**Kick-off: bowl-fed machine that bends connector terminals and fits the rear plug**

Cable-harness shops do this job by hand. Pin angles vary and the plug often goes on crooked. They want a bench-height machine that one operator loads. We expect to build 10 a year.

**The work**
- Connector: 50 long, 15.8 wide and 10 high. A rib 2.8 wide and 17.8 high runs along the right side, with a 6.1 keying slot across it, 15.1 behind the middle.
- Nine 0.64 square pins at 2.54 pitch stand up to 28 above the underside, 9.5 from the left side.
- Plug: 24 x 16 x 9, supplied loose. Its nine holes run right through at half height, so it fits any way round.
- The customer's order is fixed: bend the pins most of the way, seat the housing's side lock from the left, finish the pins at 90 degrees, fit the plug.
- The lock needs 1,400 N, from a press with 10 mm of travel.

**Targets**
- At most 6 s per connector while the machine is loaded.
- At least five connectors per loading and 60 plugs per fill.
- Within 850 wide, 1,900 long and 1,500 high, doors shut.
- At most 350 kg, and movable by hand on a flat floor.
- Connectors travel 850 to 1,000 above the floor.
- Indoor use, on 230 V single phase and shop air at 5 bar.
- No tool may move while the operator's hands can be at it. Any two-hand control follows ISO 13851. An emergency stop must be within reach.

**Our shop**
We build special machines: general machining, sheet metal and welding. At ten a year there is no money for dies, moulds or casting patterns. One fitter assembles each machine, so modules must be built and set on the bench.

# The design

**What the pins and the lock ask for**

I start with the forces. Bending nine 0.64 square pins, at an assumed flow stress of 600 N/mm², takes 9 x 600 x 0.64³/4 = 354 N mm, or 0.35 N m. That is very little. The lock needs 1,400 N, so the press sets the structure. The bend needs accuracy more than force: the tool has to turn about the pins' root and go past 90 degrees, because the pins spring back.

**A straight queue through two hollow heads**

I consider an indexing dial and a straight track. A dial's rim would have to pass through the bending tool, which surrounds the connector. A track can run straight through it, so I push the connectors end to end in a channel, 50 mm a step. The price is that eight unfinished connectors stay in the track when loading stops.

One head could make both bends, but the connector would have to go on to the press and come back, and a pushed queue only moves forward. So there are two heads with the press between them. The three stations are 50 mm apart, and the blades reach in from heads that stand 97 mm either side of the press.

A lever on a shaft would put the shaft where the connectors travel. A straight wiping slide stops at 90 degrees. I therefore use a ring: a C45 rotor with a 75 bore, in one 6020 bearing (100 x 150 x 24). The track's furthest corner is √(24² + 20²) = 31.2 from the axis, which leaves 6 mm inside the bore. A 90 bore bearing would leave a rotor wall of 7.5, with 1.25 of metal on each side of the M5 gear screws. The 100 bore leaves 12.5.

A 56-tooth, module 2 ring gear turns each rotor from a rack beneath it. A 32 bore air cylinder pulls 346 N at 5 bar, and 346 x 56 mm = 19.4 N m, some fifty times the need. A smaller cylinder would do. I use one bore for all three cylinders under the table. The rear rack travels 75 mm for 76.7 degrees, the front one 95 mm for 97.2 degrees. A threaded shock absorber ends each bend. The front cylinder has 30 mm of stroke in reserve (the table's slot allows 4 of them) and the rear one has none, so the first bend can only be set smaller.

The pins wrap round O1 tool steel anvils, whose R1.1 nose lies on the head's axis. The blade passes 0.9 from the nose, so a pin has 0.26 to spare.

**Seating the lock**

A 50 bore cylinder gives 982 N and fails. A 63 bore with a 16 tail rod gives 0.5 x π/4 x (63² - 16²) = 1,458 N. That leaves only 58 N for friction, and friction usually takes a tenth, 146 N. I therefore use an 80 bore with a 20 tail rod, which gives 0.5 x π/4 x (80² - 20²) = 2,356 N. Its rod drives the ram through a coupling that floats in a T-slot, so the rod and the guide rail don't fight each other. The thrust goes into the track's right wall, which is unbroken at the press, and two steel supports 30 mm either side of the punch. Each support takes 2,356 x 104.5/2 = 123 N m at the table, about 16 MPa in its 48 x 20 section.

**Loading beside the pusher**

The pusher fills the line behind the track, so new connectors have to come in from the side. A magazine holds five, with a sixth in a shuttle's nest. A follower on a 2.2 N constant-force spring moves them up, and the shuttle carries each one 50 mm across. The pusher then travels 220 mm. Three ball plungers brake the queue and hold connectors to the left wall at both bends and at the plug. Their drag is about 3 x 12 N x 2 x 0.2 = 14 N, against 346 N of push. The floor steps down at every joint, from 99.7 to 99.0 above the table, so no edge catches a connector.

**Getting a plug onto nine pins**

The bent pins lie 114.4 above the table. With the lane floor at 110, the plug's holes lie at 114.5. One slide cuts a plug off the queue, a second carries it 98 mm to the inserter, and the third pushes it on with 157 N, or 17 N a pin. The inserter's prong enters the keying slot first and centres the connector.

The bowl's outlet is 310 above its mounting plate. On the table it would stand 200 too high, so the bowl gets its own lower stand, docked to the cabinet by two M6 screws. The feeder plate slides on four 16 mm rods, 25 up or 16 down, to match the lanes.

The magnet works at 100 Hz, and the bowl should ring just above that. Three packs of four 2 mm spring leaves carry it. I estimate 104 to 108 Hz, still to be tested. Each leaf is waisted to 14 mm, so that it yields edgewise as the bowl turns. Dressing the waist lowers the tune.

**Making ten a year**

- Frames are welded from 40 x 40 x 2 tube. Panels are laser cut and folded.
- Track, slides and holders are milled from C45. The inlet brackets and the plug module's deck are aluminium.
- The rack guides and the shuttle bed are milled from solid cast iron, because steel slides on them. No pattern is needed.
- The loose tray is printed in PA12, which avoids a mould.
- The table is 18 mm steel plate. M6 heads sink 7 mm into its underside and keep 11 mm under them; a 12 mm plate would keep 5.

Cylinders, rails, bearings, valves and controls are bought.

**Air, wires and the fitter's order**

Valves and controls sit on one board in the cabinet, under a drip roof. Two 6 mm hoses run to each cylinder, those from above the table through slots or sleeved holes. Either emergency stop dumps the air and cuts both feeders.

The fitter builds the heads on the bench, bolts them to the table on trestles and threads the track through both from the front. Press, pusher, magazine and plug module follow. The finished table goes onto the cabinet, then the feeders onto their stand, and the loose tray comes last. Blades, anvils and punch are screwed on, so they can be replaced.

**Check against the brief**

- Cycle: shuttle 0.67 s, pusher 1.47 s and front bend 0.95 s, each out and back, make 3.1 s. The other moves overlap. Valve delays come on top, so 6 s is to be tested.
- Pins at 90 degrees: to be tested. The front stop is set on real parts.
- Lock: met by estimate, and to be tested at 5 bar. The cylinder gives 2,356 N over 10 mm; less a tenth for friction, 236 N, that leaves 2,120 N for the 1,400 N needed.
- Order of work: met, first bend, lock, second bend and plug follow along the track. Whether 17 N a pin seats the plug is to be tested; if not, the inserter needs a larger bore.
- Loading: met, six connectors for the five asked: 255 mm of follower travel takes five, the nest one.
- Plugs: met by estimate. Filled 30 deep, the bowl holds 0.62 litre, or about 90 plugs at half packing, for the 60 asked.
- Size: met as drawn, 748 wide, about 1,690 long and 1,324 high, within 850, 1,900 and 1,500; to be checked with the hood on.
- Mass: first estimated at 280 kg; the pieces as drawn add up to about 318 kg. Both are under 350; to be weighed with the hood.
- Moving by hand: eight castors of 100 kg each; to be tried.
- Travel height: met, 830 + 99 = 929, between 850 and 1,000.
- Supplies: met, about 1.5 A at 230 V single phase, and all forces are taken at 5 bar. Indoors the cabinet needs no sealing.
- Bench-built modules: missed for the press, pusher, inlet and plug module, which are built up or completed on the table. Before release the first three need base plates of their own, and the plug module needs base screws that can be reached with its deck and slides on.
- Emergency stop: met, one on the control box and one on the operator's panel, 150 mm from each two-hand button.
- Hands clear of tools: missed as it stands. The two-hand buttons have 260 between them, as ISO 13851 asks against one-hand use. Against one arm's hand and elbow it asks 550 or shields; the panel is only 360 wide, so shields must be added. But the tools are open, and releasing a button lets the single-coil valves drive an extended axis home instead of stopping it. The buttons don't protect a second person. An interlocked hood must close this gap before release, locked until the tools stand still and the air is dumped, and I will not ship without it. It may add 350 - 318 = 32 kg at most. Its frame, its doors with their switches and locks, and its openings for the feed rail and the finished connectors have still to be worked out. The model has no hood yet.

design.py (build123d, millimetres) builds the pieces and their assembly, and ends with product, the parts list, where each made piece names the folder of its shop programs. Its other words: bodies: what moves as one, the first standing still; joins: how the copies of a body hold; joints: a tree, each at 0 in the pose drawn; after: joints that move first; holds_by: the pair that keeps a setting, or hand, or load; stops: copies that meet at the end of a range; couples: gears, screws, belts and cables; followers: pushed along until they touch; springs: their two ends; cables: drawn only; order: each copy with the way it comes from, and how far; show: about six seconds of the product at work; yearly: how many are made in a year; spec: the ratings, loads, sizes and flows of such a product; drives: what moves each axis; tools: tool points with their payload; tolerances: datums, sizes and fits that matter, by piece. Part 1 of 5:

FILE: design.py
"""Bowl-fed connector terminal bending and plug fitting machine."""
import functools
import math
from typing import NamedTuple

from build123d import *


UP, DOWN, LEFT, RIGHT, FRONT, BACK = (0, 0, 1), (0, 0, -1), (-1, 0, 0), (1, 0, 0), (0, -1, 0), (0, 1, 0)
HERE = Location()


class Span(NamedTuple):
    """A piece's limits in the frame of its station. Its own origin is the middle of its underside."""
    x: tuple
    y: tuple
    z: tuple

    @property
    def size(self):
        return tuple(high - low for low, high in self)

    @property
    def centre(self):
        return Vector(*((low + high) / 2 for low, high in self))

    @property
    def seat(self):
        return Pos(self.centre.X, self.centre.Y, self.z[0])


class Screws(NamedTuple):
    """A pattern of screws, nuts or pins: where the heads bear, and the way that they face."""
    d: float
    length: float
    spots: list
    way: tuple = UP
    kind: str = "ISO4762"

    def at(self, *frames):
        return self._replace(spots=[(frame * Pos(spot)).position for frame in frames for spot in self.spots], way=turned(frames[0], self.way))


class Actuator(NamedTuple):
    """A direct-mount round air cylinder. side: where its ports lie; out: how far its rod stands out; spare: the stroke left at its stop."""
    bore: int
    stroke: int
    length: int
    side: int
    out: int
    frame: Location
    spare: int = 0


class RivetNut(NamedTuple):
    """A blind rivet nut as it is set."""
    d: int
    hole: int
    head_d: float
    head_t: float
    deep: float
    threaded: float


def both(half, middle=0):
    return middle - half, middle + half


def grid(xs, ys, zs):
    return [(x, y, z) for x in xs for y in ys for z in zs]


def ring(radius, angles, z):
    return [(radius * math.cos(math.radians(a)), radius * math.sin(math.radians(a)), z) for a in angles]


def facing(origin, x_dir, z_dir):
    return Plane(origin, x_dir, z_dir).location


def turned(frame, way):
    return tuple(round(v, 6) + 0 for v in (frame * Pos(way)).position - frame.position)


def dowels(spots, joint, length=12):
    """Pins of 4 that stand 6 deep in the piece under that joint"""
    return Screws(4, length, [(x, y, joint - 6) for x, y in spots], UP, "ISO2338")


# ---- Standard sizes ----
PITCH = {3: 0.5, 4: 0.7, 5: 0.8, 6: 1, 8: 1.25, 10: 1.5, 12: 1.75, 16: 2}
FINE_PITCH = {8: 1.25, 10: 1.25, 14: 1.5, 16: 1.5, 22: 1.5}  # piston rods, shock absorbers, panel buttons
CLEARANCE = {3: 3.4, 4: 4.5, 5: 5.5, 6: 6.6, 8: 9, 10: 11}
COUNTERBORE = {3: 6.5, 4: 8, 5: 9.5, 6: 11, 8: 15, 10: 17.5}
CAP_HEAD = {3: (5.5, 2.5), 4: (7, 3), 5: (8.5, 4), 6: (10, 5), 8: (13, 6), 10: (16, 8)}  # ISO 4762: head, key
NUT = {("ISO4032", 4): (7, 3.2), ("ISO4032", 5): (8, 4.7), ("ISO4032", 6): (10, 5.2), ("ISO4032", 12): (18, 10.8), ("ISO4035", 8): (13, 4),
       ("ISO4035", 10): (16, 5), ("ISO4035", 14): (21, 7), ("ISO4035", 16): (24, 8)}  # across flats, height
PIVOT_NUT, TUBE_NUT = RivetNut(5, 7, 10, 1, 9.8, 5.5), RivetNut(4, 6, 6.9, 0.5, 8.7, 4.5)  # flat head, reduced head
CLINCH_D, CLINCH_H, CLINCH_SHANK_D, CLINCH_SHANK_L = 6.3, 1.5, 4.2, 0.9  # self-clinching nut M3
DOWEL_H7 = 0.01  # a reamed dowel hole, over nominal
LEAD_IN = 0.5

# ---- Main frame: from the floor ----
TUBE, TUBE_WALL, TUBE_RADIUS = 40, 2, 3
TABLE_Z, TABLE_T = 830, 18
MAIN_W, MAIN_H = 600, 700
MAIN_L = 1120
MAIN_Z = TABLE_Z - TABLE_T - MAIN_H
MAIN = Pos(0, 0, MAIN_Z)
TABLE = Pos(0, 0, TABLE_Z)
LEG_X, LEG_Y = (MAIN_W - TUBE) / 2, (MAIN_L - TUBE) / 2
OPEN_W, OPEN_L, OPEN_H = MAIN_W - 2 * TUBE, MAIN_L - 2 * TUBE, MAIN_H - 2 * TUBE
PLUG_SIDE, PLUG_T = TUBE - 2 * TUBE_WALL - 0.2, 12  # tapped plates in the legs' ends
BUSH_D, CASTOR_THREAD = 24, 12
CASTOR_INSET = 116
CASTOR_H, CASTOR_TRAIL, WHEEL_D, WHEEL_W, FORK_W, SWIVEL_D, SWIVEL_H = 106, 25, 75, 40, 50, 40, 9
FOOT_D, FOOT_THREAD, FOOT_DROP, FOOT_STUD = 60, 16, 95, 45
PANEL_T, PANEL_FLANGE, PANEL_RECESS, PANEL_GAP = 1.2, 26, 4, 1
LEG_HOLES = (140, MAIN_H / 2, MAIN_H - 140)
END_PANEL_W, SIDE_PANEL_W = OPEN_W - 2 * TUBE_NUT.head_t, OPEN_L - 2 * TUBE_NUT.head_t
FLOOR_T, FLOOR_Z = 1.5, 8
FLOOR = MAIN * Pos(0, 0, FLOOR_Z)
VENTS = grid(range(-180, -59, 20), (-380,), (0,))  # air outlet
VENT_W, VENT_L = 6, 120
MAINS_GLAND = (225, 380)
GLAND_HOLE, GLAND_NUT_FLATS, GLAND_NUT_H = 16.2, 22, 5
DOOR_PIVOT = (LEG_X, OPEN_L / 2 - 23)  # two doors in the right side
DOOR_FACE, DOOR_FLANGE, DOOR_HEEL, DOOR_GAP, DOOR_SWING = 10, 17, 12, 2.6, 109.9
OPERATOR_W, OPERATOR_T, DOOR_LAP = 360, 2, 8  # the operator's panel stands between the doors, which lap over it
DOOR_W, DOOR_H = DOOR_PIVOT[1] + DOOR_HEEL + DOOR_LAP - OPERATOR_W / 2, OPEN_H - 2 * DOOR_GAP
PIVOT_D, PIVOT_L, PIVOT_THREAD_L, PIVOT_WASHER_T = 6, 4, 12, 1.6
PULL_PITCH, PULL_INSET = 96, 60
LOCK_D, LOCK_FLATS, LOCK_L, LOCK_HEAD_H, LOCK_PLUG_D, LOCK_GRIP, CAM_L, CAM_SCREW = 19, 16, 20, 2.5, 13, 20.2, 35, (5, 6)  # cam lock 19 x 20
CATCH = Span((LEG_X - 20, LEG_X + DOOR_FACE - PANEL_T), both(22), (MAIN_H - TUBE - 22.5, MAIN_H - TUBE - TUBE_NUT.head_t))
CATCH_Y = OPERATOR_W / 2 + 35

CORNERS = [Pos(sx * LEG_X, sy * LEG_Y) * Rot(0, 0, turn) for sx, sy, turn in ((-1, -1, 0), (1, -1, 90), (1, 1, 180), (-1, 1, 270))]
CASTORS = [Pos(sx * LEG_X, sy * (MAIN_L / 2 - CASTOR_INSET)) * Rot(0, 0, 90 + 90 * sy) for sx in (-1, 1) for sy in (-1, 1)]
FRONT_PANEL = MAIN * facing((0, PANEL_RECESS - MAIN_L / 2, MAIN_H / 2), LEFT, BACK)
REAR_PANEL = MAIN * facing((0, MAIN_L / 2 - PANEL_RECESS, MAIN_H / 2), RIGHT, FRONT)
SIDE_PANEL = MAIN * facing((PANEL_RECESS - MAIN_W / 2, 0, MAIN_H / 2), BACK, RIGHT)
DOORS = [MAIN * facing((LEG_X + DOOR_FACE, s * (DOOR_PIVOT[1] + DOOR_HEEL - DOOR_W / 2), MAIN_H / 2), (0, -s, 0), LEFT) for s in (-1, 1)]
LOCK = facing((DOOR_W / 2 - CAM_L, 0, 0), RIGHT, DOWN)  # its cam turns in behind the operator's panel
OPERATOR = MAIN * facing((LEG_X + DOOR_FACE - LOCK_L + OPERATOR_T, 0, MAIN_H / 2), FRONT, LEFT)
OPERATOR_BUTTONS = [Pos(x, 245) for x in (0, *both(150))]  # stop, and the two-hand control: 260 between its buttons (ISO 13851)
MAIN_SWITCH, SWITCH_PLATE_T, SWITCH_BODY_L, SWITCH_SHAFT_HOLE = Pos(0, 150), 5, 30, 10.5  # rotary cam switch, holes on 36 x 36
SWITCH_SCREWS = Screws(4, 12, grid(both(18), both(18), (-SWITCH_PLATE_T,)), DOWN, "ISO7380")


def panel_screws(width, heights):
    """Through a panel's two upright flanges into rivet nuts in the legs: one pattern a side."""
    return [Screws(4, 12, grid((s * (width / 2 - PANEL_T),), heights, (TUBE / 2 - PANEL_RECESS,)), (-s, 0, 0), "ISO7380") for s in (-1, 1)]


END_PANEL_SCREWS = panel_screws(END_PANEL_W, [z - MAIN_H / 2 for z in LEG_HOLES])
SIDE_PANEL_SCREWS = panel_screws(SIDE_PANEL_W, [z - MAIN_H / 2 for z in LEG_HOLES])
TABLE_SCREWS = Screws(8, 20, grid(both(LEG_X), both(LEG_Y), (-9,)))
PULL_SCREWS = Screws(4, 8, grid((DOOR_W / 2 - PULL_INSET,), both(PULL_PITCH / 2), (PANEL_T,)), UP, "ISO7380")
CATCH_SCREWS = Screws(4, 35, grid((LEG_X - 12,), both(14), (CATCH.z[0],)), DOWN)

# ---- Air preparation and fan: on the rear panel, from its middle ----
FAN_AT, FAN_OPENING, FAN_SIDE, FAN_T, FAN_PITCH = (101, -139), 110, 120, 25, 105
MAT_D, MAT_T = 120, 2  # the dust filter clings to the panel's outside
FILTER_X, OILER_X, AIR_Y, AIR_STANDOFF = 21, -60, -69, 38
AIR_HEAD = Span((-98, 58), both(13, AIR_Y), both(22, -AIR_STANDOFF))
AIR_BRACKET = Span((-39, 0), (AIR_Y, AIR_Y + 37), (-2, 0))
AIR_BOWL_D, AIR_BOWL_H, AIR_COLLAR_D, AIR_COLLAR_H, AIR_BOWL_THREAD = 56, 95, 64, 20, 48
AIR_BOWL_SEATS = [(x, AIR_HEAD.y[0] - AIR_COLLAR_H, -AIR_STANDOFF) for x in (FILTER_X, OILER_X)]
GAUGE_AT, GAUGE_D = (6, AIR_Y, -AIR_STANDOFF - 34), 48
AIR_HOLE = (-133, AIR_Y)
FAN_SCREWS = Screws(4, 12, grid(both(FAN_PITCH / 2, FAN_AT[0]), both(FAN_PITCH / 2, FAN_AT[1]), (0,)), DOWN, "ISO7380")
AIR_SCREWS = Screws(5, 10, grid((-30, -9), (AIR_Y + 30,), (-2,)), DOWN)
AIR_NUTS = Screws(5, 0, [(x, y, PANEL_T) for x, y, _ in AIR_SCREWS.spots], UP, "ISO4032")
FEEDER_GLANDS = grid((-65, -25), (283,), (0,))  # in the front panel

# ---- Feeder stand ----
STAND_W, STAND_H, STAND_PLATE_T = 450, 350, 12
STAND_X = 58
STAND_Y = -805
STAND = Pos(STAND_X, STAND_Y, CASTOR_H)
STAND_LEG, STAND_OPEN = (STAND_W - TUBE) / 2, STAND_W - 2 * TUBE
STAND_PANEL_W = STAND_OPEN - 2 * TUBE_NUT.head_t
STAND_LEG_HOLES = (100, STAND_H - 100)
STAND_CORNERS = [Rot(0, 0, turn) * Pos(-STAND_LEG, -STAND_LEG) for turn in range(0, 360, 90)]
STAND_CASTORS = [Pos(sx * STAND_LEG, sy * (STAND_W / 2 - CASTOR_INSET)) * Rot(0, 0, 90 + 90 * sy) for sx in (-1, 1) for sy in (-1, 1)]
STAND_PANELS = [STAND * Rot(0, 0, turn) * facing((0, STAND_W / 2 - PANEL_RECESS, STAND_H / 2), RIGHT, FRONT) for turn in range(0, 360, 90)]
STAND_PANEL_SCREWS = panel_screws(STAND_PANEL_W, [z - STAND_H / 2 for z in STAND_LEG_HOLES])
STAND_TOP = STAND * Pos(0, 0, STAND_H)
STAND_TOP_SCREWS = Screws(8, 16, grid(both(STAND_LEG), both(STAND_LEG), (3.5,)))
# Two bosses dock the stand to the cabinet and set the gap at the feed rail's end. Their screws have play, for lining up the lanes by the levelling feet
DOCK_D, DOCK_L, DOCK_Z, DOCK_WASHER = 18, -STAND_Y - (STAND_W + MAIN_L) / 2, 134, (17, 3)
DOCK_HOLE, DOCK_ACCESS = 11, 22  # each screw clamps the rail's outer wall only, and is reached through the inner one
DOCKS = [facing((x, STAND_Y + STAND_W / 2, DOCK_Z), RIGHT, BACK) for x in both(150, STAND_X)]
DOCK_SCREW = Screws(6, 20, [(0, 0, DOCK_L + TUBE_WALL + DOCK_WASHER[1])])
HEIGHT_ROD_D, HEIGHT_ROD_L, HEIGHT_ROD_THREAD, HEIGHT_ROD_STUD = 16, 192, 12, 26
HEIGHT_ROD_X = 165
HEIGHT_RODS = grid(both(HEIGHT_ROD_X), both(HEIGHT_ROD_X), (0,))
HEIGHT_ROD_NUTS = Screws(HEIGHT_ROD_THREAD, 0, HEIGHT_RODS, DOWN, "ISO4032")
ROD_PLAY = 0.2
HEIGHT_RANGE, ROD_FLAT_X = (-16, 25), 6.5
FEEDER_PLATE_Z = 619
FEEDER_PLATE = Pos(STAND_X, STAND_Y, FEEDER_PLATE_Z)
SET_SCREW_Z = FEEDER_PLATE_Z - STAND_TOP.position.Z - STAND_PLATE_T / 2
ROD_FLAT = Span((ROD_FLAT_X, HEIGHT_ROD_D), both(HEIGHT_ROD_D), (SET_SCREW_Z + HEIGHT_RANGE[0] - 3, SET_SCREW_Z + HEIGHT_RANGE[1] + 3))  # its ends stop a loosened set screw
HEIGHT_SET_SCREWS = [Screws(6, 12, grid((s * (HEIGHT_ROD_X + ROD_FLAT_X + 12),), both(HEIGHT_ROD_X), (STAND_PLATE_T / 2,)), (s, 0, 0), "ISO4026") for s in (-1, 1)]

# ---- Track: heights from the table ----
# The connector is 50 long, 15.8 wide and 10 high, with a rib 2.8 wide and 17.8 high on its right. A keying slot 6.1 wide crosses the rib, 15.1 behind the middle.
# Nine 0.64 pins at 2.54 stand up to 28, 9.5 from its left side
# The plug's nine holes go right through it at half height, with a funnel at each end, so it fits either way round and either way up
# The rear head bends the pins 77 degrees round an anvil, the press seats the housing's side lock, the front head bends on to 97
# (90 after springing back, set at its absorber), and the inserter pushes the plug over the bent pins, which lie 114.4 above the table
TRACK_X, AXIS_Z = 48, 113
STEP, CONNECTOR_H = 50, 10  # a connector's length is the step of the queue
PRESS_Y = -190
INLET_Y, INSERT_Y = 225, PRESS_Y - 4 * STEP - 1  # the inserter's prong draws its connector 1 ahead of the queue
CHANNEL_W, FLARE_W, FLARE_L, RAMP_H = 16, 1.5, 6, 0.6
INLET_Z, BED_Z, LAND_Z, CHANNEL_Z = 99.7, 99.5, 99.2, 99  # the connector's floor steps down at each joint
TRACK = Span(both(24, TRACK_X), (INSERT_Y - 28, INLET_Y - 37), (93, 117))
LANE_Z, LANE_DROP = 110, 0.3  # floor of the plug's lanes, and its step down from bowl to rail and from rail to lanes
PLUG_W, PLUG_L, PLUG_H, LANE_PLAY = 16, 24, 9, 0.3  # the rear plug, which travels lengthwise
TOOL_WINDOW = Span((TRACK.x[0], TRACK_X), both(70, PRESS_Y), (108, TRACK.z[1]))  # for the blades
PUNCH_WINDOW = Span(TOOL_WINDOW.x, both(16, PRESS_Y), (CHANNEL_Z, TRACK.z[1]))
PIN_WINDOW = Span(TOOL_WINDOW.x, (TRACK.y[0], TOOL_WINDOW.y[0]), (LANE_Z - 0.2, TRACK.z[1]))  # for the bent pins and the plug
ANVIL_NOSE, ANVIL_SLOPE, ANVIL_LEAD_IN, BEND_GAP = 1.1, 8, (0.8, 3), 0.9  # the nose lies on the heads' axis, and the blades wipe the pins round it
ANVIL = Span((TRACK.x[0] + 2, TRACK_X + ANVIL_NOSE), both(14), (105, AXIS_Z + ANVIL_NOSE))
ANVILS = [Pos(0, PRESS_Y + s * STEP) for s in (1, -1)]
ANVIL_SCREWS = Screws(4, 12, grid((32,), both(8), (107,)))
BRAKE_D, BRAKE_L, BRAKE_BALL_D, BRAKE_STROKE = 5, 12, 3, 0.9  # ball plungers brake the queue, and hold each station's connector to the left wall
BRAKES = [facing((TRACK_X + CHANNEL_W / 2 + 0.3, y + 8, CHANNEL_Z + 4), BACK, LEFT) for y in (PRESS_Y + STEP, PRESS_Y - STEP, INSERT_Y)]
SUPPORT = Span(both(24), both(10), (0, TRACK.z[0]))
SUPPORTS = [Pos(TRACK_X, y) for y in (TRACK.y[0] + 10, *both(30, PRESS_Y), TRACK.y[1] - 28)]
SUNK_M6 = -11  # where the heads of M6 screws bear in the table's underside
SUPPORT_SCREWS = Screws(6, 20, grid(both(15), (0,), (SUNK_M6,)), DOWN)
SUPPORT_PINS, TRACK_PIN = dowels([(-7.5, -5), (7.5, 5)], 0), dowels([(0, 0)], TRACK.z[0] - 1)
TRACK_SCREWS = Screws(6, 16, grid(both(16), (0,), (98,)))
COVER_W, COVER_T, COVER_LEAD_H, COVER_LEAD_ANGLE = 19, 4, 2, 10
LONG_COVER = Span((TRACK.x[1] - COVER_W, TRACK.x[1]), (TRACK.y[0], TRACK.y[1] - 28), (TRACK.z[1], TRACK.z[1] + COVER_T))  # it begins where the connector lies on the track's floor
LONG_COVER_SCREWS = Screws(4, 12, grid((TRACK_X + 16,), (-395, PRESS_Y, -20, 130), (LONG_COVER.z[1],)), UP, "ISO10642")
SHORT_COVER = Span((TRACK.x[0], TRACK.x[0] + COVER_W), (-42, INLET_Y), LONG_COVER.z)
SHORT_COVER_SCREWS = Screws(4, 12, grid((TRACK_X - 16,), (0, 178), (LONG_COVER.z[1],)), UP, "ISO10642")
# The sensors look down on the housing through a notch in seat and cover: one at the front of the shuttle's nest, one at the next connector in the inlet
SENSORS = [Pos(TRACK.x[0], INLET_Y - 16), Pos(74, 272)]
SENSOR_SEAT, SEAT_SHOULDER = Span((4, COVER_W), both(16), (LONG_COVER.z[1], 127)), 4.5
SENSOR, LENS_X = Span((9, 20), both(13), (SENSOR_SEAT.z[1], 133)), 18
SIGHT = Span((LENS_X - 2.5, LENS_X + 6), both(3.5), (LONG_COVER.z[0], SENSOR.z[0]))
SENSOR_SCREWS = Screws(3, 12, grid((13.5,), both(8), (SENSOR.z[1] - 3,)))

# ---- Receiving module ----
CHUTE_L, CHUTE_W, CHUTE_H, CHUTE_T, CHUTE_SLOPE = 95, 66, 20, 2, 22
CHUTE = Pos(TRACK.x[0] + 2, TRACK.y[0] - CHUTE_W / 2, 76) * Rot(0, CHUTE_SLOPE, 0) * Pos(CHUTE_L / 2, 0)
CHUTE_SCREWS = Screws(4, 8, grid((-34, -21), (CHUTE_W / 2 - CHUTE_T,), (13,)), FRONT, "ISO7380")
TRAY = Span((95, 340), both(80, -451), (0, 37))
TRAY_RIM, TRAY_SKIRT, TRAY_DRAFT, TRAY_T, TRAY_RADIUS = 10, 11, 8, 2, 18

# ---- Bending heads: from the table, under the head's axis, in the middle of its plate; the gear is at +y ----
HEAD_OFFSET, RACK_OFFSET = 97, 30
HEADS = [Pos(TRACK_X, PRESS_Y + HEAD_OFFSET), Pos(TRACK_X, PRESS_Y - HEAD_OFFSET) * Rot(0, 0, 180)]
BEARING_BORE, BEARING_D, BEARING_W, BALL_D, BALLS = 100, 150, 24, 16, 12  # 6020: seats 100 k6 and 150 H7
HEAD_BASE = Span(both(96), (-16, 56), (0, 19))
HEAD_PLATE = Span(both(95), both(BEARING_W / 2), (HEAD_BASE.z[1], 208))
HEAD_CORNER, SEAT_CHAMFER = 35, 1
HEAD_BASE_SCREWS = Screws(8, 20, grid(both(85), (-4, 44), (-9,)), DOWN)
HEAD_BASE_PINS = Screws(6, 16, grid(both(85), (20,), (-8,)), UP, "ISO2338")
HEAD_PLATE_SCREWS = Screws(8, 25, grid(both(68), (0,), (9,)), DOWN)
HEAD_PLATE_PINS = Screws(6, 16, grid(both(45), (0,), (HEAD_BASE.z[1] - 8,)), UP, "ISO2338")
SPINDLE = facing((0, 0, AXIS_Z), LEFT, BACK)  # z along the axis toward the gear, y up
CLIP = Span((69, 85), both(5), (BEARING_W / 2, BEARING_W / 2 + 3))
CLIPS = [SPINDLE * Rot(0, flip, 0) * Rot(0, 0, turn) for flip in (0, 180) for turn in (0, 90, 180)]
CLIP_SCREWS = Screws(4, 10, [(80, 0, CLIP.z[1])], UP, "ISO7380")
ROTOR_BORE, ROTOR_FLANGE_D, ROTOR_FLANGE_T, ROTOR_SPIGOT, ROTOR_FIT = 75, 112, 10, 4, 0.02
MODULE, TEETH, BACKLASH, GEAR_W, GEAR_HUB_D, GEAR_HUB_L = 2, 56, 0.16, 16, 106, 10
GEAR_RECESS_D, GEAR_RECESS_L = BEARING_BORE + 0.1, ROTOR_SPIGOT + 0.5
PITCH_R = MODULE * TEETH / 2
GEAR_END = BEARING_W / 2 + GEAR_HUB_L + GEAR_W
BOLT_R = 44
GEAR_SCREWS = Screws(5, 25, ring(BOLT_R, range(0, 360, 90), GEAR_END - 6))
GEAR_PINS = Screws(4, 12, ring(BOLT_R, (45,), BEARING_W / 2 + ROTOR_SPIGOT - 6), UP, "ISO2338")
ROTOR_BACK = -BEARING_W / 2 - ROTOR_FLANGE_T
BLADE_T, BLADE_TIP_T, BLADE_NOSE, BLADE_KNEE, BLADE_CRANK_L = 4, 1.6, 0.7, 17, 9
BLADE = Span((ANVIL_NOSE + BEND_GAP, ANVIL_NOSE + BEND_GAP + BLADE_T), (2, 40), both(ANVIL.y[1], STEP - HEAD_OFFSET))  # the front one, which is flat
CRANKED_BLADE = BLADE._replace(x=(-BLADE.x[1], BLADE_T / 2))
BLADE_TONGUE = [(BLADE.x[0], BLADE.y[0], BLADE_NOSE), (BLADE.x[0] + BLADE_TIP_T, BLADE.y[0], BLADE_NOSE), (BLADE.x[1], BLADE_KNEE)]  # its back clears rib and cover
KEY_DEPTH, KEY_PLAY = 3, 0.05  # of the seats that key the blade holder and the push arm
HOLDER = Span(both(13), (28, 56), (BLADE.z[0], ROTOR_BACK + KEY_DEPTH))
HOLDER_FOOT_T, HOLDER_CORNER = 11, 3
HOLDER_SCREWS = Screws(4, 16, grid(both(7), (47,), (HOLDER.z[1] - HOLDER_FOOT_T,)), DOWN)
BLADE_SCREWS = Screws(4, 20, grid((HOLDER.x[0] + 4.5,), (35.2,), both(8, BLADE.centre.Z)), LEFT)
RACK_W, RACK_Z, RACK_PLAY = 24, 33, 0.1
GUIDE = Span(HEAD_PLATE.x, (HEAD_PLATE.y[1], HEAD_BASE.y[1]), (HEAD_BASE.z[1], 54))
KEEPER = Span(GUIDE.x, (RACK_OFFSET + GEAR_W / 2 + 1, GUIDE.y[1]), (GUIDE.z[1], 57))
GUIDE_SCREWS = Screws(6, 50, grid(both(45), (49,), (KEEPER.z[1],)))

# ---- Rack drives: from the table, in the rack's middle plane ----
RACKS = [Pos(0, PRESS_Y + s * (HEAD_OFFSET + RACK_OFFSET)) for s in (1, -1)]
RACK_TRAVELS = (75, 95)
RACK = Span((-181, 80), both(RACK_W / 2), (RACK_Z, AXIS_Z - PITCH_R + MODULE))
RACK_GAPS = range(-20, 5)  # counted from the one under the gear
UNDER_Z = -39  # axis of the cylinders under the table
SPOOL_D, SPOOL_FLANGE, SPOOL_NECK_D, SPOOL_NECK, SPOOL_THREAD_L = 30, 15, 14, 16, 12
SPOOL_RECESS_D, SPOOL_RECESS_L = 15, 3
FORK_SLOT, FORK_Z = SPOOL_NECK_D + 0.4, -54
DRIVE_BAR = Span((RACK.x[0] - SPOOL_NECK, RACK.x[0]), both(15), (FORK_Z, 54))
DRIVE_BAR_SCREWS = Screws(6, 30, grid((DRIVE_BAR.x[0],), both(6), (44,)), LEFT)
RACK_SLOT = Span((DRIVE_BAR.x[0] - 9, DRIVE_BAR.x[1] + max(RACK_TRAVELS) + 4), both(18), (-TABLE_T, 0))
STOP_BRACKET = Span((0, 45), both(20), (0, 60))
STOP_WALL, STOP_FOOT, STOP_CORNER, ABSORBER_Z = 12, 16, 8, 45
STOP_SCREWS = Screws(6, 20, grid((33,), both(11), (9,)))
ABSORBER_D, ABSORBER_L, ABSORBER_STROKE, PLUNGER_D = 14, 71, 12, 6  # M14 x 1.5
STOP_X = 205
GUARD_T, GUARD_OFFSET, GUARD_ROOF, GUARD_FOOT, GUARD_GAP = 2, 28, 58, 20, 2
LONG_GUARD = Span((-262, -82), (GUARD_OFFSET - GUARD_ROOF, GUARD_OFFSET + GUARD_FOOT), (0, 64))
SHORT_GUARD = Span(both(29.5), LONG_GUARD.y, (0, 67))
SHORT_GUARDS = [rack * Pos(STOP_X - 30.5, 0) * Rot(0, 0, turn) for rack, turn in zip(RACKS, (0, 180))]
LONG_GUARD_SCREWS = Screws(4, 10, grid(both(70, LONG_GUARD.centre.X), (GUARD_OFFSET + 13,), (GUARD_T,)), UP, "ISO7380")
SHORT_GUARD_SCREWS = LONG_GUARD_SCREWS._replace(spots=grid(both(18), (GUARD_OFFSET + 13,), (GUARD_T,)))

# ---- Push module ----
PUSH_STROKE = 220
ARM = Span(both(10.5, TRACK_X), (502, 548), (FORK_Z, 98))
ARM_KNEE_Z, ARM_CORNER, ARM_HOLE_D, ARM_HOLE_Z, PUSHER_HOLE_D = 8, 3, 9, 85, 4.5
PUSHER = Span(both(7.5, TRACK_X), (INLET_Y + STEP / 2 + 5, ARM.y[1]), (ARM.z[1], 120))
PUSHER_BAR_Z = (BED_Z + 0.7, TRACK.z[1] - 0.5)
PUSHER_SCREWS = Screws(5, 25, grid((TRACK_X,), (512, 538), (114,)))
ARM_SLOT = Span(both(12.5, TRACK_X), (ARM.y[0] - PUSH_STROKE - 6, ARM.y[0] + SPOOL_NECK + 6), (-TABLE_T, 0))
PUSH_RAIL_L, PUSH_RAIL_X, PUSH_CARRIAGE_Y = 304, 15, 515
PUSH_RAIL = Pos(PUSH_RAIL_X, 406) * Rot(0, 0, 90)
PUSH_CARRIAGE = Pos(PUSH_RAIL_X, PUSH_CARRIAGE_Y) * Rot(0, 0, 90)
CARRIAGE_PLATE = Span((-12, ARM.x[0] - 0.3), (489, ARM.y[1]), (26, 48))
TONGUE = Span((CARRIAGE_PLATE.x[1], ARM.x[0] + KEY_DEPTH), (504, 538), CARRIAGE_PLATE.z)
ARM_SCREWS = Screws(6, 25, grid((ARM.x[1] - 7,), (509, 521), (39,)), RIGHT)
STOPS = [*(rack * Pos(STOP_X, 0) for rack in RACKS), Pos(TRACK_X, 240) * Rot(0, 0, -90)]
ABSORBERS = [*(rack * facing((RACK.x[1] + travel, 0, ABSORBER_Z), BACK, LEFT) for rack, travel in zip(RACKS, RACK_TRAVELS)),
             facing((TRACK_X, ARM.y[0] - PUSH_STROKE, ABSORBER_Z), RIGHT, BACK)]
ABSORBER_NUTS = Screws(ABSORBER_D, 0, [(STOP_WALL, 0, ABSORBER_Z)], RIGHT, "ISO4035")


class Guideway(NamedTuple):
    """A standard profile rail and its carriage."""
    rail_w: float
    rail_h: float
    pitch: int
    screw: int
    sink: float
    height: int
    gap: float
    width: int
    length: float
    steel: float
    holes: tuple
    deep: int

    def rail_screws(self, rail_length, screw_length):
        count = int((rail_length - 14) // self.pitch) + 1
        return Screws(self.screw, screw_length, [((k - (count - 1) / 2) * self.pitch, 0, self.rail_h - self.sink) for k in range(count)])

    def carriage_screws(self, screw_length):
        return Screws(self.screw, screw_length, grid(both(self.holes[0] / 2), both(self.holes[1] / 2), (self.height + screw_length - self.deep + 1,)))


SIZE_20 = Guideway(20, 17.5, 60, 5, 8.5, 30, 4.6, 44, 77.5, 50.5, (36, 32), 6)
MINI_15 = Guideway(15, 10, 40, 3, 4.5, 16, 4, 32, 42.1, 26.7, (20, 25), 4)
PUSH_RAIL_SCREWS = SIZE_20.rail_screws(PUSH_RAIL_L, 20).at(PUSH_RAIL)
PUSH_CARRIAGE_SCREWS = SIZE_20.carriage_screws(16).at(PUSH_CARRIAGE)

# ---- Inlet shuttle ----
INLET_STROKE = 50
BED = Span((-20, 116), both(37, INLET_Y), (85, BED_Z))
SHUTTLE = Span((-83, 112), both(STEP / 2, INLET_Y), (94, 110))
SHUTTLE_SHOULDER, SLIDE_PLAY = 4, 0.1
SHUTTLE_LUG = Span((SHUTTLE.x[0], BED.x[0] - INLET_STROKE - 1), SHUTTLE.y, (89, SHUTTLE.z[0]))
RISER = Span(both(21.5), both(20), (0, BED.z[0]))
RISERS = [Pos(BED.x[0] + 21.5, INLET_Y), Pos(BED.x[1] - 21.5, INLET_Y)]
RISER_SCREWS = Screws(6, 20, grid(both(12), (0,), (SUNK_M6,)), DOWN)
BED_SCREWS = Screws(5, 12, grid(both(12), (0,), (88.5,)))
RISER_PINS, BED_PIN = dowels([(0, -13), (0, 13)], 0), dowels([(0, 0)], BED.z[0])
GIB = Span(both(29.75), (-37, -21.5), (BED_Z, 105))
GIBS = [Pos(TRACK_X - 38.25, INLET_Y), Pos(TRACK_X + 38.25, INLET_Y), Pos(TRACK_X - 38.25, INLET_Y) * Rot(0, 0, 180)]
GIB_SCREWS = Screws(4, 12, grid(both(20), (-31,), (GIB.z[1],)))
LINK = Span((-98, SHUTTLE.x[0]), both(22, INLET_Y), SHUTTLE.z)
LINK_SHOULDER_L, FLOAT, END_PLAY = 10, 0.5, 0.1  # the link floats on two shoulder screws, so that the rod doesn't fight the slideway
LINK_SCREWS = Screws(5, PIVOT_THREAD_L, grid((LINK.x[1],), both(15, INLET_Y), (LINK.centre.Z,)), LEFT)
STAND_BLOCK = Span((-149, -119), both(20, INLET_Y), (16, 84))
STAND_SPACER = STAND_BLOCK._replace(z=(0, STAND_BLOCK.z[0]))
STAND_BLOCK_SCREWS = Screws(6, 40, grid((STAND_BLOCK.centre.X,), both(12, INLET_Y), (SUNK_M6,)), DOWN)
INLET_X = TRACK_X + INLET_STROKE
INLET_TRACK = Span((77, 115), (BED.y[1], 556), (90, TRACK.z[1]))
BRACKET = Span((74, 123), both(15), (12, INLET_TRACK.z[0]))
BRACKET_OUTLINE = [(84, 12), (123, 12), (123, 55), (113, 90), (74, 90), (74, 76), (84, 76, 6)]
BRACKET_FOOT = Span((84, 123), both(22), (0, BRACKET.z[0]))
BRACKETS = [Pos(0, 300), Pos(0, 485)]
BRACKET_SCREWS = Screws(6, 35, grid((93, 114), (0,), (SUNK_M6,)), DOWN)
BRACKET_GROOVE = Span(both(2.5, BRACKET_FOOT.centre.X), BRACKET_FOOT.y, (0, 4))
BRACKET_PINS, INLET_TRACK_PIN = dowels([(93, -10), (114, 10)], 0, 24), dowels([(84, 6)], INLET_TRACK.z[0])
INLET_TRACK_SCREWS = Screws(5, 12, grid((INLET_X,), both(8), (92.5,)))
# The inlet track is a magazine for six connectors, laid in by hand while the machine stands. A follower on a 2.2 N constant-force spring pushes them into the nest
INLET_COVER = Span((SENSORS[1].position.X, SENSORS[1].position.X + COVER_W), (SENSORS[1].position.Y + SENSOR_SEAT.y[0], 300), LONG_COVER.z)
KEY_LIP = Span((INLET_X - CHANNEL_W / 2 + LANE_PLAY, INLET_COVER.x[1]), (280, INLET_COVER.y[1]), (INLET_Z + CONNECTOR_H + 0.5, INLET_COVER.z[0]))  # stops the rib of a reversed connector
INLET_COVER_SCREWS = Screws(4, 12, grid((82,), (272, 294), (INLET_COVER.z[1],)), UP, "ISO10642")
FOLLOWER_L, FOLLOWER_TRAVEL, FOLLOWER_NOSE, FOLLOWER_TAB = 50, 255, (96, 277), (121, 15)
FOLLOWER = Span(both(CHANNEL_W / 2 - LANE_PLAY, INLET_X), (INLET_Y + GIB.y[1] + STEP, INLET_Y + GIB.y[1] + STEP + FOLLOWER_L), (INLET_Z, INLET_COVER.z[1]))
FOLLOWER_SCREW = Screws(4, 8, [(FOLLOWER.x[1], 271, 108)], RIGHT)  # its head runs in a slot of the track's wall
TAPE_W, TAPE_T, COIL_D, COIL_BORE, COIL_Y = 8, 0.15, 20.7, 19, 21.5
TAPE = Pos(INLET_X, 268, INLET_Z - 2)  # the spring's end, on the floor of its groove
TAPE_GROOVE = Span(both(5.5, INLET_X), INLET_TRACK.y, (TAPE.position.Z, INLET_Z))
COIL_POCKET = Span(both(6.1), (COIL_Y - COIL_D / 2, COIL_Y + COIL_D / 2 + 2), (0, COIL_D + 1))
TAPE_SCREW = Screws(3, 6, [(0, 0, TAPE_T)], UP, "ISO7380")

# ---- Press: from the table, in the press's middle plane ----
PRESS = Pos(0, PRESS_Y)
PRESS_Z, PRESS_STROKE = 103, 10
CHEEK = Span((-246, -162), both(6), (0, 148))
CHEEK_OUTLINE = [(-246, 0), (-162, 0), (-162, 148), (-210, 148), (-246, 58)]
CHEEKS = [Pos(0, y) for y in both(55)]
CHEEK_SCREWS = Screws(6, 25, grid((-236, -172), (0,), (SUNK_M6,)), DOWN)
PRESS_PLATE = Span((-176, CHEEK.x[1]), both(49), (58, CHEEK.z[1]))
PRESS_PLATE_SCREWS = [Screws(6, 25, grid((PRESS_PLATE.centre.X,), (s * 61,), (80, 126)), (0, s, 0)) for s in (-1, 1)]
COMPACT = facing((PRESS_PLATE.x[0], 0, PRESS_Z), BACK, RIGHT)  # compact cylinder 80: holes on 72 x 72, rod M16 x 1.5
COMPACT_SIDE, COMPACT_L, COMPACT_BORE, COMPACT_ROD, COMPACT_THREAD, COMPACT_PORTS = 94, 54, 80, 20, 16, (-9, -42)
COMPACT_ROD_THREAD, COMPACT_TAIL_ROD = (22, 50), 20
COMPACT_SCREWS = Screws(8, 55, grid(both(36), both(36), (-43,)), DOWN)
PRESS_RISER = Span((-108, -50), both(20), (0, 79))
PRESS_RISER_SCREWS = Screws(6, 20, grid(both(18, PRESS_RISER.centre.X), (0,), (SUNK_M6,)), DOWN)
PRESS_RISER_PINS = dowels([(PRESS_RISER.centre.X, y) for y in both(13)], 0)
PRESS_RAIL_L = 58
PRESS_RAIL = Pos(PRESS_RISER.centre.X, 0, PRESS_RISER.z[1])
PRESS_CARRIAGE = PRESS_RAIL * Pos(-PRESS_STROKE / 2, 0)
PRESS_RAIL_SCREWS = MINI_15.rail_screws(PRESS_RAIL_L, 12).at(PRESS_RAIL)
RAM = Span((-116, 10), both(18), (90, 116))
KNOB_D, KNOB_L, KNOB_NECK_D, KNOB_NECK_L, KNOB_HEAD_D, KNOB_HEAD_L = 26, 29, 10, 7, 15, 6  # the rod's coupling floats in a T-slot of the ram
KNOB_BORE_L, KNOB = 24, facing((RAM.x[0] - KNOB_L, 0, PRESS_Z), BACK, RIGHT)
RAM_SEAT = Span((RAM.x[0], -55), RAM.y, (RAM.z[0], PRESS_RISER.z[1] + MINI_15.height))
RAM_SCREWS = MINI_15.carriage_screws(20).at(PRESS_CARRIAGE)
RAM_NUT = Screws(COMPACT_THREAD, 0, [KNOB.position], LEFT, "ISO4035")
PUNCH = Span((-22, 31), both(15), (CHANNEL_Z + 1, LANE_Z - 1))  # its stroke ends 1 past the channel's wall
PUNCH_BEVEL = (3, 2)
PUNCH_SCREWS = Screws(5, 12, grid((-13, 2), (0,), (PUNCH.z[1] - 5.5,)))

# ---- Plug module ----
SHUTTLE_STROKE, TRANSFER_STROKE, INSERT_STROKE, INSERT_OUT = 60, 100, 50, 26
PLUG_Y = INSERT_Y - TRANSFER_STROKE + 2
FEED_X = -73
TRANSFER_X = FEED_X + SHUTTLE_STROKE - 1.5  # drawn back, the shuttle's tip is 1 behind the feed lane's wall
LANE_HALF_W, LANE_HALF_L, LANE_WALL_Y = PLUG_W / 2 + LANE_PLAY, PLUG_L / 2 + LANE_PLAY, 22
PLUG_BASE = Span((-277, -30), (-510, -345), (0, 13))
PLUG_BASE_SCREWS = Screws(6, 25, [(-190, -450, 13), (-190, -365, 13), (-90, -490, 13), (-90, -365, 13)])
PLUG_BASE_SLOT = 11  # lets the adjuster set the inserter to the connector
HOSE_WELL = Span((-257, -208), (-467, -408), (-TABLE_T, 91))
DECK = Span((-277, 22), (-545, -340), (76, 91))
POST = Span(both(6), both(18), (PLUG_BASE.z[1], DECK.z[0]))
POSTS = [Pos(x, y) for x in (-246, -48) for y in (-490, -365)]
DECK_SCREWS = Screws(5, 80, grid((0,), both(10), (85,)))
SEAT = Span((-31, 17), both(16), (DECK.z[1], 100))
SLIDE_Z, SLIDE_OFFSET, PLUG_RAIL_L = 115, 33, 110
SEATS = [Pos(-243, PLUG_Y), Pos(-209, INSERT_Y)]
SLIDES = [Pos(0, PLUG_Y), Pos(0, INSERT_Y)]
PLUG_RAILS = [slide * Pos(x, SLIDE_OFFSET, DECK.z[1]) for slide, x in zip(SLIDES, (-147, -118))]
PLUG_CARRIAGE = Pos(-117, SLIDE_OFFSET, DECK.z[1])
PLUG_RAIL_SCREWS = MINI_15.rail_screws(PLUG_RAIL_L, 12)
SLIDER = Span((-135, -94), (0.5 - PLUG_L / 2, SLIDE_OFFSET + 18), (DECK.z[1] + MINI_15.height, 122))
SLIDER_HEAD_X, SLIDER_FOOT_Y = -118, SLIDE_OFFSET - 18
SHUTTLE_TIP, INSERT_TIP, TIP_CORNER = TRANSFER_X - PLUG_W / 2, TRANSFER_X - PLUG_W / 2 - 0.5 + INSERT_OUT, 1.5
# The plug lies against the inserter's prong, which enters the rib's slot and centres the connector before the pins meet the plug
PRONG = Span((INSERT_TIP, INSERT_TIP + 40), both(3, PLUG_L / 2 + 3.1), (LANE_Z + LANE_PLAY, TRACK.z[1] - 0.5))
PRONG_POINT, PRONG_RELIEF, INSERT_NOSE_L = (6, 2.5), (3, 4.6), 15
PRONG_WINDOW = Span((TRACK_X, TRACK.x[1]), both(5.5, INSERT_Y + PRONG.centre.Y), PIN_WINDOW.z)
PLUG_GUIDE = Span((14, TRACK.x[0] + 2.5), (INSERT_Y - 62, INSERT_Y + 8), (LANE_Z, 122))  # wall and roof for the plug, until it is on the pins
GUIDE_WALL_Y = INSERT_Y - PLUG_L / 2 - 0.2
PLUG_GUIDE_SCREWS = Screws(4, 20, grid((19,), both(7, INSERT_Y - 37), (PLUG_GUIDE.z[1],)), UP, "ISO7380")
PLUG_GUIDE_PINS = dowels([(19, y) for y in both(19, INSERT_Y - 37)], LANE_Z)
SLIDER_SCREWS = MINI_15.carriage_screws(12).at(PLUG_CARRIAGE)
JOINT_D, JOINT_L, JOINT_STUD = 26, 44, 10  # floating joint M8 x 1.25
JOINT = facing((SLIDER_HEAD_X, 0, SLIDE_Z), BACK, RIGHT)
JOINT_NUT = Screws(8, 0, [(SLIDER_HEAD_X - JOINT_L, 0, SLIDE_Z)], LEFT, "ISO4035")
LANE_PLATE = Span((-91, TRACK.x[0] - 0.5), (PLUG_Y - 36, INSERT_Y + LANE_WALL_Y), (DECK.z[1], 120))
LANE_MOUTH_X = -46  # the shuttle lane's front wall begins beside the feed rail
LANE_PLATE_OUTLINE = [(-91, PLUG_Y - LANE_HALF_L), (LANE_MOUTH_X, PLUG_Y - LANE_HALF_L, 5), (LANE_MOUTH_X, LANE_PLATE.y[0]), (LANE_PLATE.x[1], LANE_PLATE.y[0]),
                      (LANE_PLATE.x[1], LANE_PLATE.y[1]), (-60, LANE_PLATE.y[1]), (-60, PLUG_Y + LANE_WALL_Y, 5), (-91, PLUG_Y + LANE_WALL_Y)]
FENCE_T, FENCE_Z = 3, 114
LANE_PLATE_SCREWS = Screws(5, 20, grid((-45, 8), (-460, -415), (102,)))
LANE_PLATE_PINS = dowels([(-45, -438), (8, -438)], DECK.z[1])
FIBRE = facing((FEED_X, PLUG_Y + LANE_WALL_Y, SLIDE_Z), RIGHT, BACK)
FINGER_X, FINGER_Z = 6, 117
FINGER = Span((SHUTTLE_TIP + 0.5, FINGER_X + 7), (PLUG_Y - 34, PLUG_Y - PLUG_L / 2 - 2), (LANE_Z + LANE_PLAY, 124))
FINGER_NUT = Screws(8, 0, [(FINGER_X, FINGER.y[0], FINGER_Z)], FRONT, "ISO4035")
TRANSFER_SEAT = Span(both(17, FINGER_X), (PLUG_Y - 85, PLUG_Y - 38), (DECK.z[1], 102))
TRANSFER_SEAT_SCREWS = Screws(5, 16, grid(both(8, FINGER_X), (PLUG_Y - 46,), (96,)))
ADJUSTER = Span((-173, -143), (-534, -514), (0, 46))
LUG = Span(ADJUSTER.x, (-508, -488), (PLUG_BASE.z[1], 55))
ADJUSTER_SCREWS = Screws(4, 50, grid(both(9.5, ADJUSTER.centre.X), (ADJUSTER.centre.Y,), (41,)))
LUG_SCREWS = Screws(4, 45, grid(both(9.5, LUG.centre.X), (LUG.centre.Y,), (50,)))
PULL_BOLT = Screws(6, 35, [(ADJUSTER.centre.X, ADJUSTER.y[0], 36)], FRONT)
PUSH_BOLT = Screws(6, 30, [(ADJUSTER.centre.X, LUG.y[0] - 30, 22)], FRONT)
JUNCTION = Span((-224, -178), (-506, -472), (PLUG_BASE.z[1], 39))
JUNCTION_SCREWS = Screws(4, 25, grid(both(16, JUNCTION.centre.X), (-498,), (30,)))
AMPLIFIER = Span((-235, -225), JUNCTION.y, (PLUG_BASE.z[1], 38))
AMPLIFIER_SCREWS = Screws(3, 25, grid((AMPLIFIER.centre.X,), both(10, AMPLIFIER.centre.Y), (31,)))

# ---- Air cylinders: by bore; G1/8 ports ----
BARREL_D, CAP_D, HEAD_SIDE = {20: 22, 25: 27, 32: 34}, {20: 28, 25: 31, 32: 38}, {20: 30, 25: 36, 32: 42}
ROD_D, ROD_THREAD, ROD_THREAD_L = {20: 8, 25: 10, 32: 12}, {20: 8, 25: 10, 32: 10}, {20: 18, 25: 22, 32: 22}
MOUNT_SCREW, MOUNT_PITCH = {20: 5, 25: 6, 32: 6}, {20: 19, 25: 22, 32: 28}
HEAD_L, CAP_L, ROD_END, PORT_D, PORT_INSET, CAP_FLAT = 30, 16, 31, 9.73, 8, 1.5
THROTTLE_Z, THROTTLE_REACH, HOSE_D, LEAD_D = 11, 20, 6, 3
SWITCH_L, SWITCH_H, SWITCH_INSET = 20, 7, 14
BARB = 0.6  # of the latches on bought parts
SPOOLS = [*(rack * facing((DRIVE_BAR.x[1] + SPOOL_FLANGE, 0, UNDER_Z), BACK, LEFT) for rack in RACKS),
          facing((TRACK_X, ARM.y[0] - SPOOL_FLANGE, UNDER_Z), RIGHT, BACK)]

def hung(stroke, length, side, spool, travel):
    """A 32 bore cylinder under the table, with its rod out and in that spool. It works by pulling."""
    return Actuator(32, stroke, length, side, stroke, spool * Pos(0, 0, SPOOL_THREAD_L - ROD_END - stroke), stroke - travel)


CYLINDERS = {
    "Rear rack": hung(75, 151, -1, SPOOLS[0], RACK_TRAVELS[0]),
    "Front rack": hung(125, 201, 1, SPOOLS[1], RACK_TRAVELS[1]),
    "Push": hung(PUSH_STROKE, 286, 1, SPOOLS[2], PUSH_STROKE),
    "Inlet": Actuator(25, INLET_STROKE, 131, -1, 0, facing((STAND_BLOCK.x[1], INLET_Y, LINK.centre.Z), BACK, RIGHT)),
    "Shuttle": Actuator(20, SHUTTLE_STROKE, 165, 1, SHUTTLE_STROKE, SEATS[0] * facing((0, 0, SLIDE_Z), BACK, RIGHT)),
    "Insert": Actuator(20, INSERT_STROKE, 151, -1, INSERT_OUT, SEATS[1] * facing((0, 0, SLIDE_Z), BACK, RIGHT)),
    "Transfer": Actuator(20, TRANSFER_STROKE, 200, -1, 0, facing((FINGER_X, FINGER.y[0] - 19, FINGER_Z), LEFT, BACK)),
}


def mount_screws(bore, length):
    return Screws(MOUNT_SCREW[bore], length, grid(both(MOUNT_PITCH[bore] / 2), (HEAD_SIDE[bore] / 2 - MOUNT_SCREW[bore] - 1,), (-21,)), BACK)


def ports(c):
    """The seats of a cylinder's two throttles, in its own frame."""
    return [(c.side * HEAD_SIDE[c.bore] / 2, 0, -PORT_INSET), (c.side * (CAP_D[c.bore] / 2 - CAP_FLAT), 0, PORT_INSET - c.length)]


def throttles(name):
    """Their outlets point down, but along the barrel where the cylinder hangs past the table."""
    c = CYLINDERS[name]
    outlets = (DOWN, RIGHT if name in ("Shuttle", "Insert") else DOWN)
    return [facing((c.frame * Pos(port)).position, outlet, turned(c.frame, (c.side, 0, 0))) for port, outlet in zip(ports(c), outlets)]


def switches(name):
    c = CYLINDERS[name]
    return [c.frame * Rot(0, 0, 90 - 90 * c.side) * Pos(0, 0, z) for z in (-HEAD_L - SWITCH_INSET, CAP_L + SWITCH_INSET + c.spare - c.length)]


HUNG = ("Rear rack", "Front rack", "Push")
HUNG_SCREWS = mount_screws(32, 45).at(*(CYLINDERS[name].frame for name in HUNG))
INLET_CYLINDER_SCREWS = mount_screws(25, 40).at(CYLINDERS["Inlet"].frame)
SEAT_SCREWS = mount_screws(20, 45).at(facing((0, 0, SLIDE_Z), BACK, RIGHT))
TRANSFER_CYLINDER_SCREWS = mount_screws(20, 35).at(CYLINDERS["Transfer"].frame)
SPOOL_NUT = Screws(10, 0, [(0, 0, 0)], DOWN, "ISO4035")
LINK_NUT = Screws(10, 0, [(LINK.x[0], INLET_Y, LINK.centre.Z)], LEFT, "ISO4035")
PRESS_THROTTLES = [PRESS * facing((PRESS_PLATE.x[0] + z, 0, PRESS_Z - COMPACT_SIDE / 2), way, DOWN) for z, way in zip(COMPACT_PORTS, (RIGHT, LEFT))]

# Where hoses and leads go down through the table
DROP_D, DROP_BORE = 13, 9
DROPS = {"inlet front": (-127, INLET_Y - 29), "inlet rear": (-242, INLET_Y - 25), "inlet lead": (-163, INLET_Y - 34),
         "press front": (-144, PRESS_Y), "press rear": (-253, PRESS_Y), "press lead": (-200, PRESS_Y + 22),
         "transfer front": (32, -508), "transfer rear": (50, -498), "transfer lead": (68, -508),
         "track sensor": (8, 170), "inlet sensor": (72, 324), "earth": (8, -506)}

# ---- Control post and box ----
POST_AT = Pos(-200, 400)
POST_D, POST_WALL, POST_H = 48.3, 3.2, 304
FLANGE_D, FLANGE_T, FLANGE_NECK_D, FLANGE_H, FLANGE_FLOOR, FLANGE_BORE, POST_PLAY = 86, 11, 59, 21, 5, 36, 0.2
FLANGES = [POST_AT, POST_AT * Pos(0, 0, POST_H) * Rot(0, 180, 0)]
FLANGE_SCREWS = Screws(6, 16, ring(36, range(45, 360, 90), 4.5))
POST_SET_SCREWS = [Screws(6, 6, ring(POST_D / 2 + 6, (a,), 16), ring(1, (a,), 0)[0], "ISO4026") for a in (0, 90)]
BOX_DEPTH, BOX_H, BOX_T = 120, 190, 2
BOX_L, BOX_RECESS, BOX_FLANGE, BOX_NOTCH = 260, 25, 20, 72
BOX = POST_AT * facing((-BOX_DEPTH / 2, 0, POST_H + BOX_H / 2), BACK, RIGHT)
BOX_PANEL = BOX * Pos(0, 0, BOX_DEPTH - BOX_RECESS) * Rot(0, 180, 0)
BOX_NUTS = Screws(6, 0, ring(36, range(45, 360, 90), POST_H + BOX_T), UP, "ISO4032")
BOX_SCREWS = [Screws(3, 8, grid(both(80), (s * BOX_H / 2,), (BOX_DEPTH - BOX_RECESS - 13,)), (0, s, 0), "ISO10642") for s in (-1, 1)]
BOX_CLINCHES = [Screws(3, 0, grid(both(80), (s * (BOX_H / 2 - 2 * BOX_T),), (BOX_DEPTH - BOX_RECESS - 13,)), (0, -s, 0), "CLINCH") for s in (-1, 1)]
SCREEN_AT, SCREEN_CUT = (40, 10), (120, 92)  # 4.3 inch touch panel
BUTTONS = [Pos(-65, y) for y in (0, 55, -55)]  # stop, start, reset
BUTTON_D, BUTTON_HOLE = 22, 22.3  # IEC 60947-5-1

# ---- Bowl feeder: from the top of the feeder plate, on the bowl's axis ----
BOWL_X = 65
BOWL_Y = -875
FEEDER = Pos(BOWL_X, BOWL_Y, FEEDER_PLATE_Z + STAND_PLATE_T)
MOUNT_D, MOUNT_H, MOUNT_THREAD, MOUNT_STUD = 60, 50, 8, 16
MOUNTS = ring(75, (60, 180, 300), 0)
MOUNT_SCREWS = Screws(MOUNT_THREAD, 16, [(x, y, 8.5 - STAND_PLATE_T) for x, y, _ in MOUNTS], DOWN)
BASE_D, BASE_T, SPIGOT_H = 260, 39, 12
BASE_TOP = MOUNT_H + BASE_T + SPIGOT_H
SHROUD_D, SHROUD_T, SHROUD_H, SHROUD_SEAM = 218, 1.5, 160, 0.5
SPIGOT_D = SHROUD_D - 2 * SHROUD_T - 0.2
SHROUD_SEAM_ANGLE, SHROUD_SCREW_ANGLES, SHROUD_SCREW_Z = 70, (30, 150), 6
SHROUD_SCREWS = [Screws(4, 10, ring(SHROUD_D / 2, (a,), MOUNT_H + BASE_T + SHROUD_SCREW_Z), ring(1, (a,), 0)[0], "ISO7380") for a in SHROUD_SCREW_ANGLES]
SHROUD_HOLE_Z, SHROUD_HOLE_D, SHROUD_HOLE_ANGLE = 70, GLAND_HOLE, 90  # a gland grips the magnet's cable
BOWL_Z, BOWL_D, BOWL_H = 251, 260, 70
TOP_PLATE_D, TOP_PLATE_T, TOP_PILOT_D, TOP_PILOT_H = 205, 15, 40, 3
BOWL_WALL, BOWL_FLOOR, BOWL_LANE, BOWL_CONE_D, BOWL_BOSS_D, BOWL_BOSS_H = 3, 12, 25, 92, 36, 22
BOWL_LANE_Z = TABLE_Z + LANE_Z + 2 * LANE_DROP - FEEDER.position.Z - BOWL_Z
BOWL_LANE_R = BOWL_D / 2 - BOWL_WALL - BOWL_LANE / 2
BOWL_WALL_R, LANE_OVERLAP, FEED_LANE = BOWL_D / 2 - BOWL_WALL, 5, PLUG_W + 1
SCALLOP_W, SCALLOP_LEDGE, SCALLOP_ARC, SCALLOP_Z = 20, 10.5, (210, 30), 25  # a plug that lies crosswise tips off the ledge
SCALLOP_R, OUTLET_MOUTH = BOWL_WALL_R - SCALLOP_LEDGE - SCALLOP_W / 2, (BOWL_LANE + LANE_OVERLAP - SCALLOP_W / 2 - BOWL_WALL_R, 0)
# The wiper lies 11 to 13 above the lane: a flat plug passes, and one that stands on edge or rides on another is swept back into the bowl
WIPER_AT, WIPER = Rot(0, 0, 103), Span((84, 124), both(21), (44, 47))
WIPER_POCKET = Span((90, WIPER.x[1] + 1), both(WIPER.y[1] + 1), (WIPER.z[0], BOWL_H))
WIPER_ROOT_X, WIPER_TIP_W = 107.5, 5
WIPER_SCREWS = Screws(4, 10, grid((117.5,), both(10), (WIPER.z[1],)), UP, "ISO7380")
BOWL_BOLT = Screws(10, 35, [(0, 0, BOWL_Z + BOWL_BOSS_H)])
BOWL_PIN = Screws(6, 12, [(0, -60, BOWL_Z - 6)], UP, "ISO2338")
LEAF_L, LEAF_W, LEAF_T, LEAF_HOLES, LEAF_LEAN, LEAVES, PACK_R = 93, 30, 2, 73, 15, 4, 72  # the bowl rings just above the magnet's 100 Hz
LEAF_WAIST, LEAF_WAIST_R = 14, 25  # the waist lets a leaf bend edgewise as the bowl turns, and is dressed for the last tuning
PACK_T, LEAF_PITCH, CLAMP_L, CLAMP_T = LEAVES * LEAF_T, 16, 20, 5
LEAF_PLACES = [Pos(0, 0, k * LEAF_T - PACK_T / 2) for k in range(LEAVES)]
PACK_H = BOWL_Z - TOP_PLATE_T - BASE_TOP
PACKS = [Rot(0, 0, a) * Pos(PACK_R, 0, BASE_TOP + PACK_H / 2) for a in (0, 120, 240)]
PACK_ENDS = [pack * Rot(flip, 0, 0) for flip in (0, 180) for pack in PACKS]  # lower, then upper
LEAN = Rot(90 - LEAF_LEAN, 0, 0)  # z square to the leaves, y along them
LEAF_ROOT_Z = round((LEAN * Pos(0, (CLAMP_L - LEAF_HOLES) / 2, PACK_T / 2)).position.Z, 1)  # the block's edge lies opposite the clamp's
SPRING_BLOCK = Span(both(LEAF_W / 2), (-50, -9), (-PACK_H / 2, LEAF_ROOT_Z))
SPRING_SCREWS = Screws(6, 25, grid(both(LEAF_PITCH / 2), (-LEAF_HOLES / 2,), (-PACK_T / 2 - CLAMP_T,)), DOWN).at(LEAN)
UPPER_BLOCK_SCREWS = Screws(6, 20, grid((0,), (-43, -29), (-PACK_H / 2 - 8,)), DOWN)
LOWER_BLOCK_SCREWS = UPPER_BLOCK_SCREWS._replace(length=55).at(Pos(0, 0, UPPER_BLOCK_SCREWS.length - 55))
MAGNET_GAP = 0.5
MAGNET_STAND = Span(both(22), both(48), (BASE_TOP, BASE_TOP + 39))
MAGNET_SHIM = MAGNET_STAND._replace(z=(MAGNET_STAND.z[1], MAGNET_STAND.z[1] + 1))  # chosen to set the gap
MAGNET = Span(both(15), both(30), (MAGNET_SHIM.z[1], MAGNET_SHIM.z[1] + 74))
ARMATURE = Span(MAGNET.x, both(35), (MAGNET.z[1] + MAGNET_GAP, BOWL_Z - TOP_PLATE_T))
MAGNET_SCREWS = Screws(6, 55, grid((0,), both(41), (MAGNET.z[0] + 4,)))
ARMATURE_SCREWS = Screws(6, 20, grid((0,), both(27), (BOWL_Z - 7,)))

# ---- Linear feeder: heights from the table ----
SHELF_ROD_D, SHELF_ROD_Z, SHELF_ROD_THREAD_L = 10, (-230, 44), 35
SHELF_RODS = grid((-134, -14), (-720, -600), (0,))
SHELF = Span((-150, 2), (-735, -585), (-100, -88))
LINEAR_PLATE = Span((-153, 5), SHELF.y, (14, 29))
LINEAR_BASE = Span((-108, -45), (-730, -590), (LINEAR_PLATE.z[1], 40))
LINEAR_TOP = Span((-108, -52), LINEAR_BASE.y, (90, 100))
LINEAR_LEAVES, LINEAR_STROKE = ((-102, -85), (-71, -54)), 0.3
LINEAR_STRIPS, LINEAR_STRIP_T, LINEAR_LUG_X = ((-93, -85), (-64, -55)), 1.5, -117
LINEAR_LEAN = Rot(LEAF_LEAN, 0, 0)  # the rail rises as it swings toward the machine, and throws the plugs on
LINEAR_GRIP = facing((-47, LINEAR_BASE.centre.Y, 60), BACK, RIGHT)  # of its cable
LINEAR_SCREWS = Screws(5, 25, grid((-78,), both(62, LINEAR_BASE.centre.Y), (LINEAR_BASE.z[1],)))
RAIL_SEAT = Span((-108, -50), (-700, -600), (LINEAR_TOP.z[1], 107))
RAIL_SEAT_SCREWS = Screws(4, 12, grid((-101, -78), both(25, RAIL_SEAT.centre.Y), (RAIL_SEAT.z[1],)), UP, "ISO10642")
FEED_RAIL = Span((-93, -25), (BOWL_Y + 24, PLUG_Y - LANE_HALF_L - 1), (RAIL_SEAT.z[1], 123))
